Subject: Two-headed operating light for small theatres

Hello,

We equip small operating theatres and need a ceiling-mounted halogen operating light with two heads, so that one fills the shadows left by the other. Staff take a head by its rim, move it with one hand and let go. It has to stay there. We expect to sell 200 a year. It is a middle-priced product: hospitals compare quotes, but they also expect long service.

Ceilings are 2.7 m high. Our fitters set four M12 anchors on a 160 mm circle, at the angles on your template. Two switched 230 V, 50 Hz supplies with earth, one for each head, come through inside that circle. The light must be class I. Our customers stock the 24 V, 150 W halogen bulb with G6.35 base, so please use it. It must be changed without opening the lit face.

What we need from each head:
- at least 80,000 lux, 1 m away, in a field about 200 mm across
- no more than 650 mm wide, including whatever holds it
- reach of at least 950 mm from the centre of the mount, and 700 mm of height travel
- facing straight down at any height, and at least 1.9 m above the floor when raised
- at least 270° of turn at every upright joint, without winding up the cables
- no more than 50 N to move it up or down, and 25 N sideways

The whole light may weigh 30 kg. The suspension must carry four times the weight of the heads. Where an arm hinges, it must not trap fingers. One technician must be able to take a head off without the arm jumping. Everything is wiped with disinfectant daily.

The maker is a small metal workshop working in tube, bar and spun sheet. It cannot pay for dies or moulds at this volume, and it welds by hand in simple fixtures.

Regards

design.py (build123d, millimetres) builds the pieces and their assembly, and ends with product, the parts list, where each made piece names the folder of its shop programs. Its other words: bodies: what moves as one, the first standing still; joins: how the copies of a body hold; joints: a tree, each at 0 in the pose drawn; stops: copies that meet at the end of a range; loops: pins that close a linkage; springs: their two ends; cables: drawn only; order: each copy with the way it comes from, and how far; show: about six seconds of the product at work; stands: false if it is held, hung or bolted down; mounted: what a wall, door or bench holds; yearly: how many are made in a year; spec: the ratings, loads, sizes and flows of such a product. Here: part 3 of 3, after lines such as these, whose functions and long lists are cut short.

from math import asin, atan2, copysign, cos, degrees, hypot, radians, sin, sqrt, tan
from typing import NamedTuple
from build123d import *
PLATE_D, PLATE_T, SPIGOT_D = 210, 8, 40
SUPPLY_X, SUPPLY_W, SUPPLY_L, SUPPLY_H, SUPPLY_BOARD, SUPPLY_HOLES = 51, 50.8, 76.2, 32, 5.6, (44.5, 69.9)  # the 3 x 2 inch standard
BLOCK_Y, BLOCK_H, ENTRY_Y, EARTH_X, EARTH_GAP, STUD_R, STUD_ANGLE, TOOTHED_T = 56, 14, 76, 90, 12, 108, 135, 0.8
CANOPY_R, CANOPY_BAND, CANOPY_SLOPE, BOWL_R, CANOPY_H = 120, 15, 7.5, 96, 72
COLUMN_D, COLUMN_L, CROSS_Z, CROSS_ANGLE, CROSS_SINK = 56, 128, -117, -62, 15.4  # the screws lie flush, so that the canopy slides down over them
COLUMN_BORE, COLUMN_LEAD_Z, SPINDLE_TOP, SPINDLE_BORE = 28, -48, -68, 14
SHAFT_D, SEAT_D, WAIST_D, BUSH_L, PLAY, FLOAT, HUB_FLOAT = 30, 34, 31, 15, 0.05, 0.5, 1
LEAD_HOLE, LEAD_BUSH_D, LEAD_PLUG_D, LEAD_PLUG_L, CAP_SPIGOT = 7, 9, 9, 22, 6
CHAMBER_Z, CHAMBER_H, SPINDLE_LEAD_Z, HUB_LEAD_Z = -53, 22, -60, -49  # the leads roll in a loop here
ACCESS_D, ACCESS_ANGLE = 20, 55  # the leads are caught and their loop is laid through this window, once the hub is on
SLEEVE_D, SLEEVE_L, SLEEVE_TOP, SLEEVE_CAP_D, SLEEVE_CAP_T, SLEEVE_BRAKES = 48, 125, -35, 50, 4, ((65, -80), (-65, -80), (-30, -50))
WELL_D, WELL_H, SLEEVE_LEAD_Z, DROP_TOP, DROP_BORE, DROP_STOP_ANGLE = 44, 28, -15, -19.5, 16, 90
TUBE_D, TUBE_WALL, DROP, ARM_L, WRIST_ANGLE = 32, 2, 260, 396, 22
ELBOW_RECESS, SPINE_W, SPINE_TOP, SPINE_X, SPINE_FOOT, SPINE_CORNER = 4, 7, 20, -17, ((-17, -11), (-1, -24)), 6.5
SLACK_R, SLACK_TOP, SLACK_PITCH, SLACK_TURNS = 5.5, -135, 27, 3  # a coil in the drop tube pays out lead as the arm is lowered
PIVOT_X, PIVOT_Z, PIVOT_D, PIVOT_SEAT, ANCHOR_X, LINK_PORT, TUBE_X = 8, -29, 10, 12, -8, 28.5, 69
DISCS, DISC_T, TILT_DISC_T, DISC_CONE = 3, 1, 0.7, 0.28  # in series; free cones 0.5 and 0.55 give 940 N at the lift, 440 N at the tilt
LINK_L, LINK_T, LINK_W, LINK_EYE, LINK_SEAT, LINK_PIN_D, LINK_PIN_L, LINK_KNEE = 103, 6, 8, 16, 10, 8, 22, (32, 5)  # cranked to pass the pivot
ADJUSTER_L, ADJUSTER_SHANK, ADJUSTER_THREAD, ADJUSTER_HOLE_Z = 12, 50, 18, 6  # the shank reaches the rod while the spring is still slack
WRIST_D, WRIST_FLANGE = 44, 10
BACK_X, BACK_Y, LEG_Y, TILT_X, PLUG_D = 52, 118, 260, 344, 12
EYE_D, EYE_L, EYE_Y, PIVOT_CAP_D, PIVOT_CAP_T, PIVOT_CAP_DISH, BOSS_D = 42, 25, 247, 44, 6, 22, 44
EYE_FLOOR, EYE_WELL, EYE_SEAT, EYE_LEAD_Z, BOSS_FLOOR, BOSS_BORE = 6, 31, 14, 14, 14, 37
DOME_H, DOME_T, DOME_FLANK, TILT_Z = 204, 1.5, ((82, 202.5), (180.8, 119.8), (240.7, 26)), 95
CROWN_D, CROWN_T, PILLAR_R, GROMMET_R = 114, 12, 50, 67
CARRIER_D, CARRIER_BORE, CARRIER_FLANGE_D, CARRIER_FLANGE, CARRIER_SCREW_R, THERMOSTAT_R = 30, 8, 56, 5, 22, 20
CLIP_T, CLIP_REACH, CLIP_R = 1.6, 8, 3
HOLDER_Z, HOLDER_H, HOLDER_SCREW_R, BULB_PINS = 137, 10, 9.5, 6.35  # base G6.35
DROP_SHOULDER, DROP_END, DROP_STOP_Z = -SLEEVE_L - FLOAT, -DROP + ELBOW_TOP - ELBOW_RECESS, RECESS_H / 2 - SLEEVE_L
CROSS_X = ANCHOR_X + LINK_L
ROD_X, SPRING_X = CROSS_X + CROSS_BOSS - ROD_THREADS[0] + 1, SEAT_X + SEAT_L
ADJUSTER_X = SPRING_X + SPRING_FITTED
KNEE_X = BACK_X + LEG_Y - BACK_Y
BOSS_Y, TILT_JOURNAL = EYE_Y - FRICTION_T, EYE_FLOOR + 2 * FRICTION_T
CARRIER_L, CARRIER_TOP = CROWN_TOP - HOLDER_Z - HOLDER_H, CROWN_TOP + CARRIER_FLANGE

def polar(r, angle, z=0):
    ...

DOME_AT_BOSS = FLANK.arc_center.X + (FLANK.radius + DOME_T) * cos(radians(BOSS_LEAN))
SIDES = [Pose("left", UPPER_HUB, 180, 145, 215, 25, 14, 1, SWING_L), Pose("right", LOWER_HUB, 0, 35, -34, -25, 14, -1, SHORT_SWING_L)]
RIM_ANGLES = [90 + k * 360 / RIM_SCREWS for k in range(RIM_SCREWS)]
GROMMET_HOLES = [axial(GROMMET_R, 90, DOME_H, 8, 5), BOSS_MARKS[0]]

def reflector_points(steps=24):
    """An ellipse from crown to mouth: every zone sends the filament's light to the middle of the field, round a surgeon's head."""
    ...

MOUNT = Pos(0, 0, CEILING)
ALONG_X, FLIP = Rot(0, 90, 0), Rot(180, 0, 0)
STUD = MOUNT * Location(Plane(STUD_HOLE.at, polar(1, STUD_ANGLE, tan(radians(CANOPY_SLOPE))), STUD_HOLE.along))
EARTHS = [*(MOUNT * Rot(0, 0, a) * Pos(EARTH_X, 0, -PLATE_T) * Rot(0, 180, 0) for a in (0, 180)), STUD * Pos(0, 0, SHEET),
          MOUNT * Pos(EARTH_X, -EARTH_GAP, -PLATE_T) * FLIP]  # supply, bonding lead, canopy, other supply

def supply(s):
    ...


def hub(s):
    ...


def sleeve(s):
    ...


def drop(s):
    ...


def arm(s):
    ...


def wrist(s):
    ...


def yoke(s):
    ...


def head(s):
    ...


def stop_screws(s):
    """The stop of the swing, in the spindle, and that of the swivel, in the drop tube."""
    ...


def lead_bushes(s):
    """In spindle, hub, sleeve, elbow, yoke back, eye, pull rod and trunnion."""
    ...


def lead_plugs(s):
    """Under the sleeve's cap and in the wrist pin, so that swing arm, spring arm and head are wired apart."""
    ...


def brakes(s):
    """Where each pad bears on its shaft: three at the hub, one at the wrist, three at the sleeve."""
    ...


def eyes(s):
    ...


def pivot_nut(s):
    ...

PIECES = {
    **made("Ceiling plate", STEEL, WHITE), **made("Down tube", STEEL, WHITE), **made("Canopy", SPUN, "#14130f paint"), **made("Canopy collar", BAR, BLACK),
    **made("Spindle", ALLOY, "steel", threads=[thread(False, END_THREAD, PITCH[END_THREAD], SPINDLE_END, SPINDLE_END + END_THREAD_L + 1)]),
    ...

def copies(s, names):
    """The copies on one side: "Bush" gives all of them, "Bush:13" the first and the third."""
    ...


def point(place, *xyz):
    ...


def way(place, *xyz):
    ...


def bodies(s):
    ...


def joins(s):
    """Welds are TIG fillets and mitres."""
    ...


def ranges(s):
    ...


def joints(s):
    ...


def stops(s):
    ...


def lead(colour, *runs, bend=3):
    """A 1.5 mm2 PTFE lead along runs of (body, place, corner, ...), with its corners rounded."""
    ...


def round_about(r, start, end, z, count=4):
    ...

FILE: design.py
def cables(s):
    """The 24 V pair has slack in the hub's chamber, in coils in the drop tube and before the wrist, in the eye and under the rear cap; it twists in drop tube, coils and boss."""
    swing, elbow, spring_arm, link, rod, yoke_body, head_body = bodies(s)
    terminal, block_z, tab, back = -PLATE_T - SUPPLY_BOARD - 6, -PLATE_T - BLOCK_H / 2, CARRIER_TOP + 17, HOLDER_Z + HOLDER_H
    wrap, turned, exit_z, end_y = (SHAFT_D + WELL_D) / 4, s.swing_angle - s.home, s.hub_top + SPINDLE_LEAD_Z, SUPPLY_L / 2
    rod_end, over, clip, plugs = ADJUSTER_X + ADJUSTER_L + 3, LINK_EYE / 2 + 2, (-THERMOSTAT_R - CLIP_REACH, CARRIER_TOP + CLIP_R), lead_plugs(s)
    found = [lead("red", (head_body, head(s), (THERMOSTAT_R, -5, tab), (THERMOSTAT_R, -5, tab + 4), (2, 0, tab + 4), (2, 0, back)))]
    for colour, mains, e in (("red", "brown", 1.1), ("black", "blue", -1.1)):
        x, pole, bight = SUPPLY_X + copysign(6, e), copysign(12, e), 95 + turned / 2 - 3 * e
        end = [(THERMOSTAT_R, 12, tab + 4), (THERMOSTAT_R, 5, tab + 4), (THERMOSTAT_R, 5, tab)] if e > 0 else [(-2, 0, tab), (-2, 0, back)]
        slack = [polar(SLACK_R, 60 * k - 90 + 18 * e, SLACK_TOP - SLACK_PITCH * k / 6) for k in range(6 * SLACK_TURNS + 1)]
        found += [lead(mains, ("frame", supply(s), (2 * e, ENTRY_Y, 0), (2 * e, ENTRY_Y, block_z), (pole, BLOCK_Y + 16, block_z), (pole, BLOCK_Y + 10, block_z))),
                  lead(mains, ("frame", supply(s), (pole, BLOCK_Y - 10, block_z), (pole, BLOCK_Y - 14, block_z), (pole, BLOCK_Y - 14, e - 34), (x, end_y + 8, e - 34),
                               (x, end_y + 8, terminal), (x, end_y, terminal))),
                  lead(colour, ("frame", supply(s), (x, -end_y, terminal), (x, -end_y - 10, terminal), (e, -COLUMN_D - 6, COLUMN_LEAD_Z + 4), (e, -COLUMN_D, COLUMN_LEAD_Z), (e, -6, COLUMN_LEAD_Z),
                                (e, -3, SPINDLE_TOP + 6), (e, -3, exit_z + 12), (2, 0, exit_z + e), *round_about(wrap, 0, bight, exit_z + e)),
                       (swing, hub(s), *round_about(wrap, bight - turned, 0, HUB_LEAD_Z - e), (COLUMN_D, 0, HUB_LEAD_Z - e)),
                       (swing, sleeve(s), (-SLEEVE_D, e, SLEEVE_LEAD_Z)), (swing, plugs[0], (0, e, 0))),
                  lead(colour, (swing, plugs[0], (0, e, LEAD_PLUG_L), (0, e, LEAD_PLUG_L + 6)), (swing, sleeve(s), (12, 11 + e, -8), (0, 6 + e, -8), (e, 6, DROP_TOP)),
                       (elbow, drop(s), (e, -2, DROP_STOP_Z), *slack, (0, e, DROP_END + 10), (0, e, SPINE_TOP - DROP - 5)),
                       (link, arm(s), (10, e, LINK_W + 1), (ANCHOR_X + LINK_KNEE[0], e, LINK_KNEE[1] + LINK_W / 2 + 1), (CROSS_X - LINK_EYE, e, LINK_W - 1)),
                       (rod, arm(s), (CROSS_X - 6, e, over), (CROSS_X + over, e, over), (CROSS_X + over, e, 0), (rod_end, e, 0)),
                       (spring_arm, arm(s), *((rod_end + 4 + 1.6 * k + e, *polar(11, 72 * k)[:2]) for k in range(15))),
                       (spring_arm, wrist(s), (-3, e, 0), (WRIST_FLANGE, e, 0))),
                  lead(colour, (spring_arm, plugs[1], (0, e, LEAD_PLUG_L)), (yoke_body, yoke(s), (BACK_X, 0, e), (BACK_X, BACK_Y, e), (KNEE_X, LEG_Y, e)),
                       (yoke_body, eyes(s)[0], (-EYE_D, 0, EYE_LEAD_Z + e), *round_about(11, 180, 0, EYE_LEAD_Z + 1 + e), (9, e, EYE_L), (0, e, EYE_L)),
                       (head_body, head(s), (e, BOSS_Y, TILT_Z), (e, BOSS_Y - 20, TILT_Z), *(Vector(e, DOME_AT_BOSS, TILT_Z) + Vector(GROMMET_HOLES[1].along) * k for k in (-7, 7)),
                        *((e, r + 4, z + 4) for r, z in reflector_points()[16:3:-4]), (e, GROMMET_R, DOME_H - 6), *round_about(GROMMET_R, 90 - e, -150, tab - 8 + e, 6),
                        (clip[0] + e, -12, clip[1]), (clip[0] + e, 12, clip[1]), (clip[0] + e, 12, tab + 4), *end), bend=6)]
    return found


def put(s, names, place=MOUNT, come=(0, 0, -1), travel=60):
    return {"put": copies(s, names) if s and names[0] != "@" else names.split(", "), "from": way(place, *come), "travel": travel}


def group(s, name, first, *steps):
    return {"group": f"{s.name} {name}", "steps": [{"put": copies(s, first) if first[0] != "@" else [first]}, *steps]}


UP, DOWN, OUT, IN = (0, 0, 1), (0, 0, -1), (1, 0, 0), (-1, 0, 0)


def arm_order(s):
    """Sub-assemblies of one side, then how they are hung."""
    def step(names, place, come=UP, travel=40):
        return put(s, names.replace("@", f"@{s.name} "), place, come, travel)

    def bush(k, out, up):
        return {"put": copies(s, f"Lead bush:{k}"), "path": [way(lead_bushes(s)[k - 1], 0, 0, out), up]}

    def round_rim(name):
        return [step(f"{name}:{k}", head(s), polar(1, angle)) for k, angle in enumerate(RIM_ANGLES, 1)]

    def each_side(name):
        return [step(f"{name}:{k}", arm(s), (0, side, 0)) for k, side in ((1, 1), (2, -1))]

    a, y, h, near, brake = arm(s), yoke(s), head(s), (0, s.near, 0), brakes(s)
    both, screws = list(zip("12", eyes(s), (Pos(), FLIP))), [*(f"Hub brake screw:{k}" for k in "1234"), *(f"Brake screw:{k}" for k in "123")]
    return [
        group(s, "swing arm", "Swing tube", step("Hub", hub(s), IN), step("Sleeve", hub(s), OUT), bush(2, 14, [0, 0, 60]), step("Bush:1", MOUNT), step("Bush:23", MOUNT, DOWN),
              step("Flanged bush", MOUNT, UP, 60)),
        group(s, "drop", "Drop tube", step("Elbow", MOUNT, DOWN), step("Elbow guard", MOUNT, DOWN, 80), step("Lead bush:4", MOUNT, UP, 240), step("Stop screw:2", stop_screws(s)[1]),
              *each_side("Pivot bush")),
        group(s, "tube", "Arm tube", step("Wrist pin", wrist(s), OUT), step("Stop pin:1", wrist(s), OUT), step("Adjuster cover", a, IN, 350)),
        group(s, "link", "Link", step("Link bush", a, near)),
        group(s, "cartridge", "Crosshead", step("@link", a, IN), step("Link pin:2", a, near), step("Pull rod", a, OUT), step("Lead bush:7", a, OUT), step("Spring seat", a, OUT, 300),
              step("Spring", a, OUT, 300), step("Adjusting nut", a, OUT, 80)),
        group(s, "socket", "Arm socket", step("@cartridge", a, OUT, 160), step("@tube", a, OUT, 360), *each_side("Seat screw")),
        # The elbow stands still, with the friction washers on the ends of its bushes, while the fork goes over them.
        # The pins go in, and come out, with the arm just over its top stop, where the spring is caged and the link slack; the lift stops follow.
        group(s, "spring arm", f"@{s.name} drop", *each_side("Friction washer"), step("@socket", a, OUT, 100), step("Link pin:1", a, near), step("Pivot pin", a, near, 70),
              *(step(name, pivot_nut(s)) for name in ("Pivot washer", *(f"Disc spring:{k + 1}" for k in range(DISCS)), "Pivot nut")),
              step("Lift stop:1, Lock pin", a, (0, 1, 0), 50), step("Lift stop:2", a, (0, -1, 0)), step("Lead plug:2", wrist(s), OUT)),
        group(s, "yoke", "Yoke back", step("Yoke hub", y, IN),
              *(step(f"{name}:{k}", y * half, come) for k, _, half in both for name, come in (("Yoke diagonal", (0, 1, 0)), ("Yoke leg", OUT), ("Yoke eye", OUT))),
              step("Roll bush:1", y, IN, 60), step("Roll bush:2", y, IN), step("Lead bush:5", y, OUT), bush(6, 12, way(eyes(s)[0], 0, 0, 30)),
              *(step(f"Tilt bush:{k}", eye, DOWN) for k, eye, _ in both), step("Keeper sleeve", y, IN)),
        group(s, "carrier", "Bulb carrier", step("Lamp holder", h, DOWN), step("Holder screw", h, DOWN), step("Bulb", h, DOWN), step("Thermostat", h),
              step("Cable clip", h), step("Clip screw", h)),
        group(s, "head", "Dome", *(step(f"Dome boss:{k}", eye) for k, eye, _ in both), step("Stop pin:2", eyes(s)[1]),
              step("Grommet:1", h), step("Grommet:2", h, GROMMET_HOLES[1].along), step("Lamp hub", h, DOWN, 220), step("Pillar", h),
              *(step(name, h, DOWN, 220) for name in ("Tie rod", "Filter ring:1", "Heat filter", "Filter ring:2", "Glare cup", "Tie nut:123", "Tie nut:456", "Reflector")),
              *round_rim("Rim spacer"), step("Window", h, DOWN), step("Window seal", h, DOWN), step("Rim", h, DOWN), *round_rim("Rim screw"),
              step("@carrier", h, UP, 130), step("Carrier screw", h), step("Rear cap", h), step("Cap screw", h)),
        group(s, "lamp", f"@{s.name} yoke", step("@head", y, OUT, 300), step("Friction washer:3", y), *(step(name, eyes(s)[0]) for name in ("Trunnion", "Lead bush:8", "Pivot cap:1")),
              *(step(name, eyes(s)[1]) for name in ("Tilt pin", "Friction washer:4", "Tilt washer", *(f"Tilt spring:{k + 1}" for k in range(DISCS)), "Tilt nut", "Pivot cap:2"))),
        *(group(s, f"brake {k}", screw, step(f"Brake spring:{k}", place, DOWN), step(f"Brake pad:{k}", place, DOWN)) for k, (screw, place) in enumerate(zip(screws, brake), 1)),
    ], [
        step("Hub plug", hub(s), polar(1, ACCESS_ANGLE)), step("@spring arm", MOUNT, DOWN, 130), step("Support washer", MOUNT), step("Retaining ring", MOUNT),
        bush(3, 9, [0, 0, 40]), step("Lead plug:1", MOUNT), step("Sleeve cap", MOUNT),
        step("@lamp", y, OUT, 50), step("Keeper key", y) | {"aside": {copies(s, "Keeper sleeve")[0]: way(y, -10, 0, 0)}}, step("Keeper screw", y, (0, 1, 0)), step("Yoke plug", y, OUT, 10),
        *(step(f"@brake {k}", place, UP, 25) for k, place in enumerate(brake, 1)),
    ]


ORDER = [
    {"group": "canopy", "steps": [{"put": ["Canopy-1"]}, put(None, "Earth stud-1", STUD), *(put(None, name, STUD, UP) for name in ("Toothed washer-3", "Earth tag-3", "Earth nut-1"))]},
    {"put": ["Ceiling plate-1"]}, put(None, "Down tube-1"), *(put(s, "Power supply", supply(s), OUT, 80) for s in SIDES),
    *(put(s, names) for s in SIDES for names in ("Supply screw", "Entry bush", "Terminal block", "Terminal screw", "Toothed washer", "Earth tag", "Earth screw")),
    *(put(None, name) for name in ("Toothed washer-4", "Earth tag-4", "Earth screw-3")),
    *(put(s, "Gland", supply(s), (0, -1, 0), 20) for s in SIDES),
    put(None, "@canopy", travel=140), put(None, "Canopy collar-1"), put(None, "Collar screw-1", come=(0, 1, 0)),
    put(None, "Spindle-1", travel=80), *(put(None, f"Cross screw-{k}", come=polar(1, CROSS_ANGLE + a)) for k, a in ((1, 0), (2, 180))),
    *(step for s in SIDES for step in arm_order(s)[0]),
    *(step for s in SIDES for step in (put(s, "Stop screw:1, Lead bush:1", supply(s), OUT), put(s, f"@{s.name} swing arm", travel=220), put(s, "Thrust washer", travel=120))),
    put(None, "End screw-1"), put(None, "End lock screw-1"),
    *(step for s in SIDES for step in arm_order(s)[1]),
]

# Each supply's earth goes round the anchors to its own terminal on the plate; a slack lead bonds the canopy. Arms and heads carry only 24 V.
EARTH_Z, TAG_END = -PLATE_T - 4, (0, 14, TOOTHED_T + 2)
EARTH_LEADS = [lead("green", ("frame", MOUNT, (0, ENTRY_Y + 2.5, 0), (0, ENTRY_Y + 2.5, EARTH_Z), *round_about(BOWL_R, 85, 25, EARTH_Z)), ("frame", EARTHS[0], (0, 24, TAG_END[2]), TAG_END)),
               lead("green", ("frame", MOUNT, (0, -ENTRY_Y - 2.5, 0), (0, -ENTRY_Y - 2.5, EARTH_Z), *round_about(BOWL_R, -85, -30, EARTH_Z)), ("frame", EARTHS[3], (0, 24, TAG_END[2]), TAG_END)),
               lead("green", ("frame", EARTHS[1], TAG_END, (0, 45, TAG_END[2])), ("frame", MOUNT, *round_about(STUD_R - 4, 205, STUD_ANGLE + 20, EARTH_Z)), ("frame", EARTHS[2], (0, 22, TAG_END[2]), TAG_END))]

product = {
    "name": "Twin-dome halogen operating light",
    "yearly": 200,
    "pieces": PIECES,
    "bodies": {"frame": ["Ceiling plate-1"], **bodies(SIDES[0]), **bodies(SIDES[1])},
    "joins": [["Down tube-1", "Ceiling plate-1", "weld"], ["Canopy-1", "Canopy collar-1", "rests"], *(j for s in SIDES for j in joins(s))],
    "joints": [j for s in SIDES for j in joints(s)],
    "stops": [stop for s in SIDES for stop in stops(s)],
    "loops": [{"between": [f"{s.name} link", f"{s.name} rod"], "at": point(arm(s), CROSS_X, 0, 0), "axis": way(arm(s), 0, 1, 0)} for s in SIDES],
    "springs": [{"copy": copies(s, "Spring")[0], "from": [f"{s.name} spring arm", point(arm(s), SPRING_X, 0, 0)], "to": [f"{s.name} rod", point(arm(s), ADJUSTER_X, 0, 0)]} for s in SIDES],
    "cables": [*EARTH_LEADS, *(c for s in SIDES for c in cables(s))],
    "order": ORDER,
    "show": [
        {"move": {"left swing": 45, "right swing": -45, "left swivel": -35, "right swivel": 35, "left lift": 20, "right lift": 15, "left roll": -30, "right roll": 30}, "seconds": 1.5},
        {"move": {"left swing": 15, "right swing": -15, "left swivel": 35, "right swivel": -35, "left lift": -27, "right lift": -20,
                  "left roll": 2, "right roll": 0, "left tilt": 28, "right tilt": 19}, "seconds": 2},
        {"light": True, "seconds": 1.5},
        {"move": {f"{s.name} {name}": 0 for s in SIDES for name in ranges(s)}, "seconds": 1.5},
    ],
    "stands": False,
    "mounted": ["Ceiling plate-1"],
    "spec": {"volts": 230, "watts": 320, "mates": [["Ceiling plate-1", "PCD 160"]],
             "loads": [{"on": f"Rim-{k}", "newtons": 110, "way": [0, 0, -1]} for k in (1, 2)]},  # with its own, four times a head's weight
}
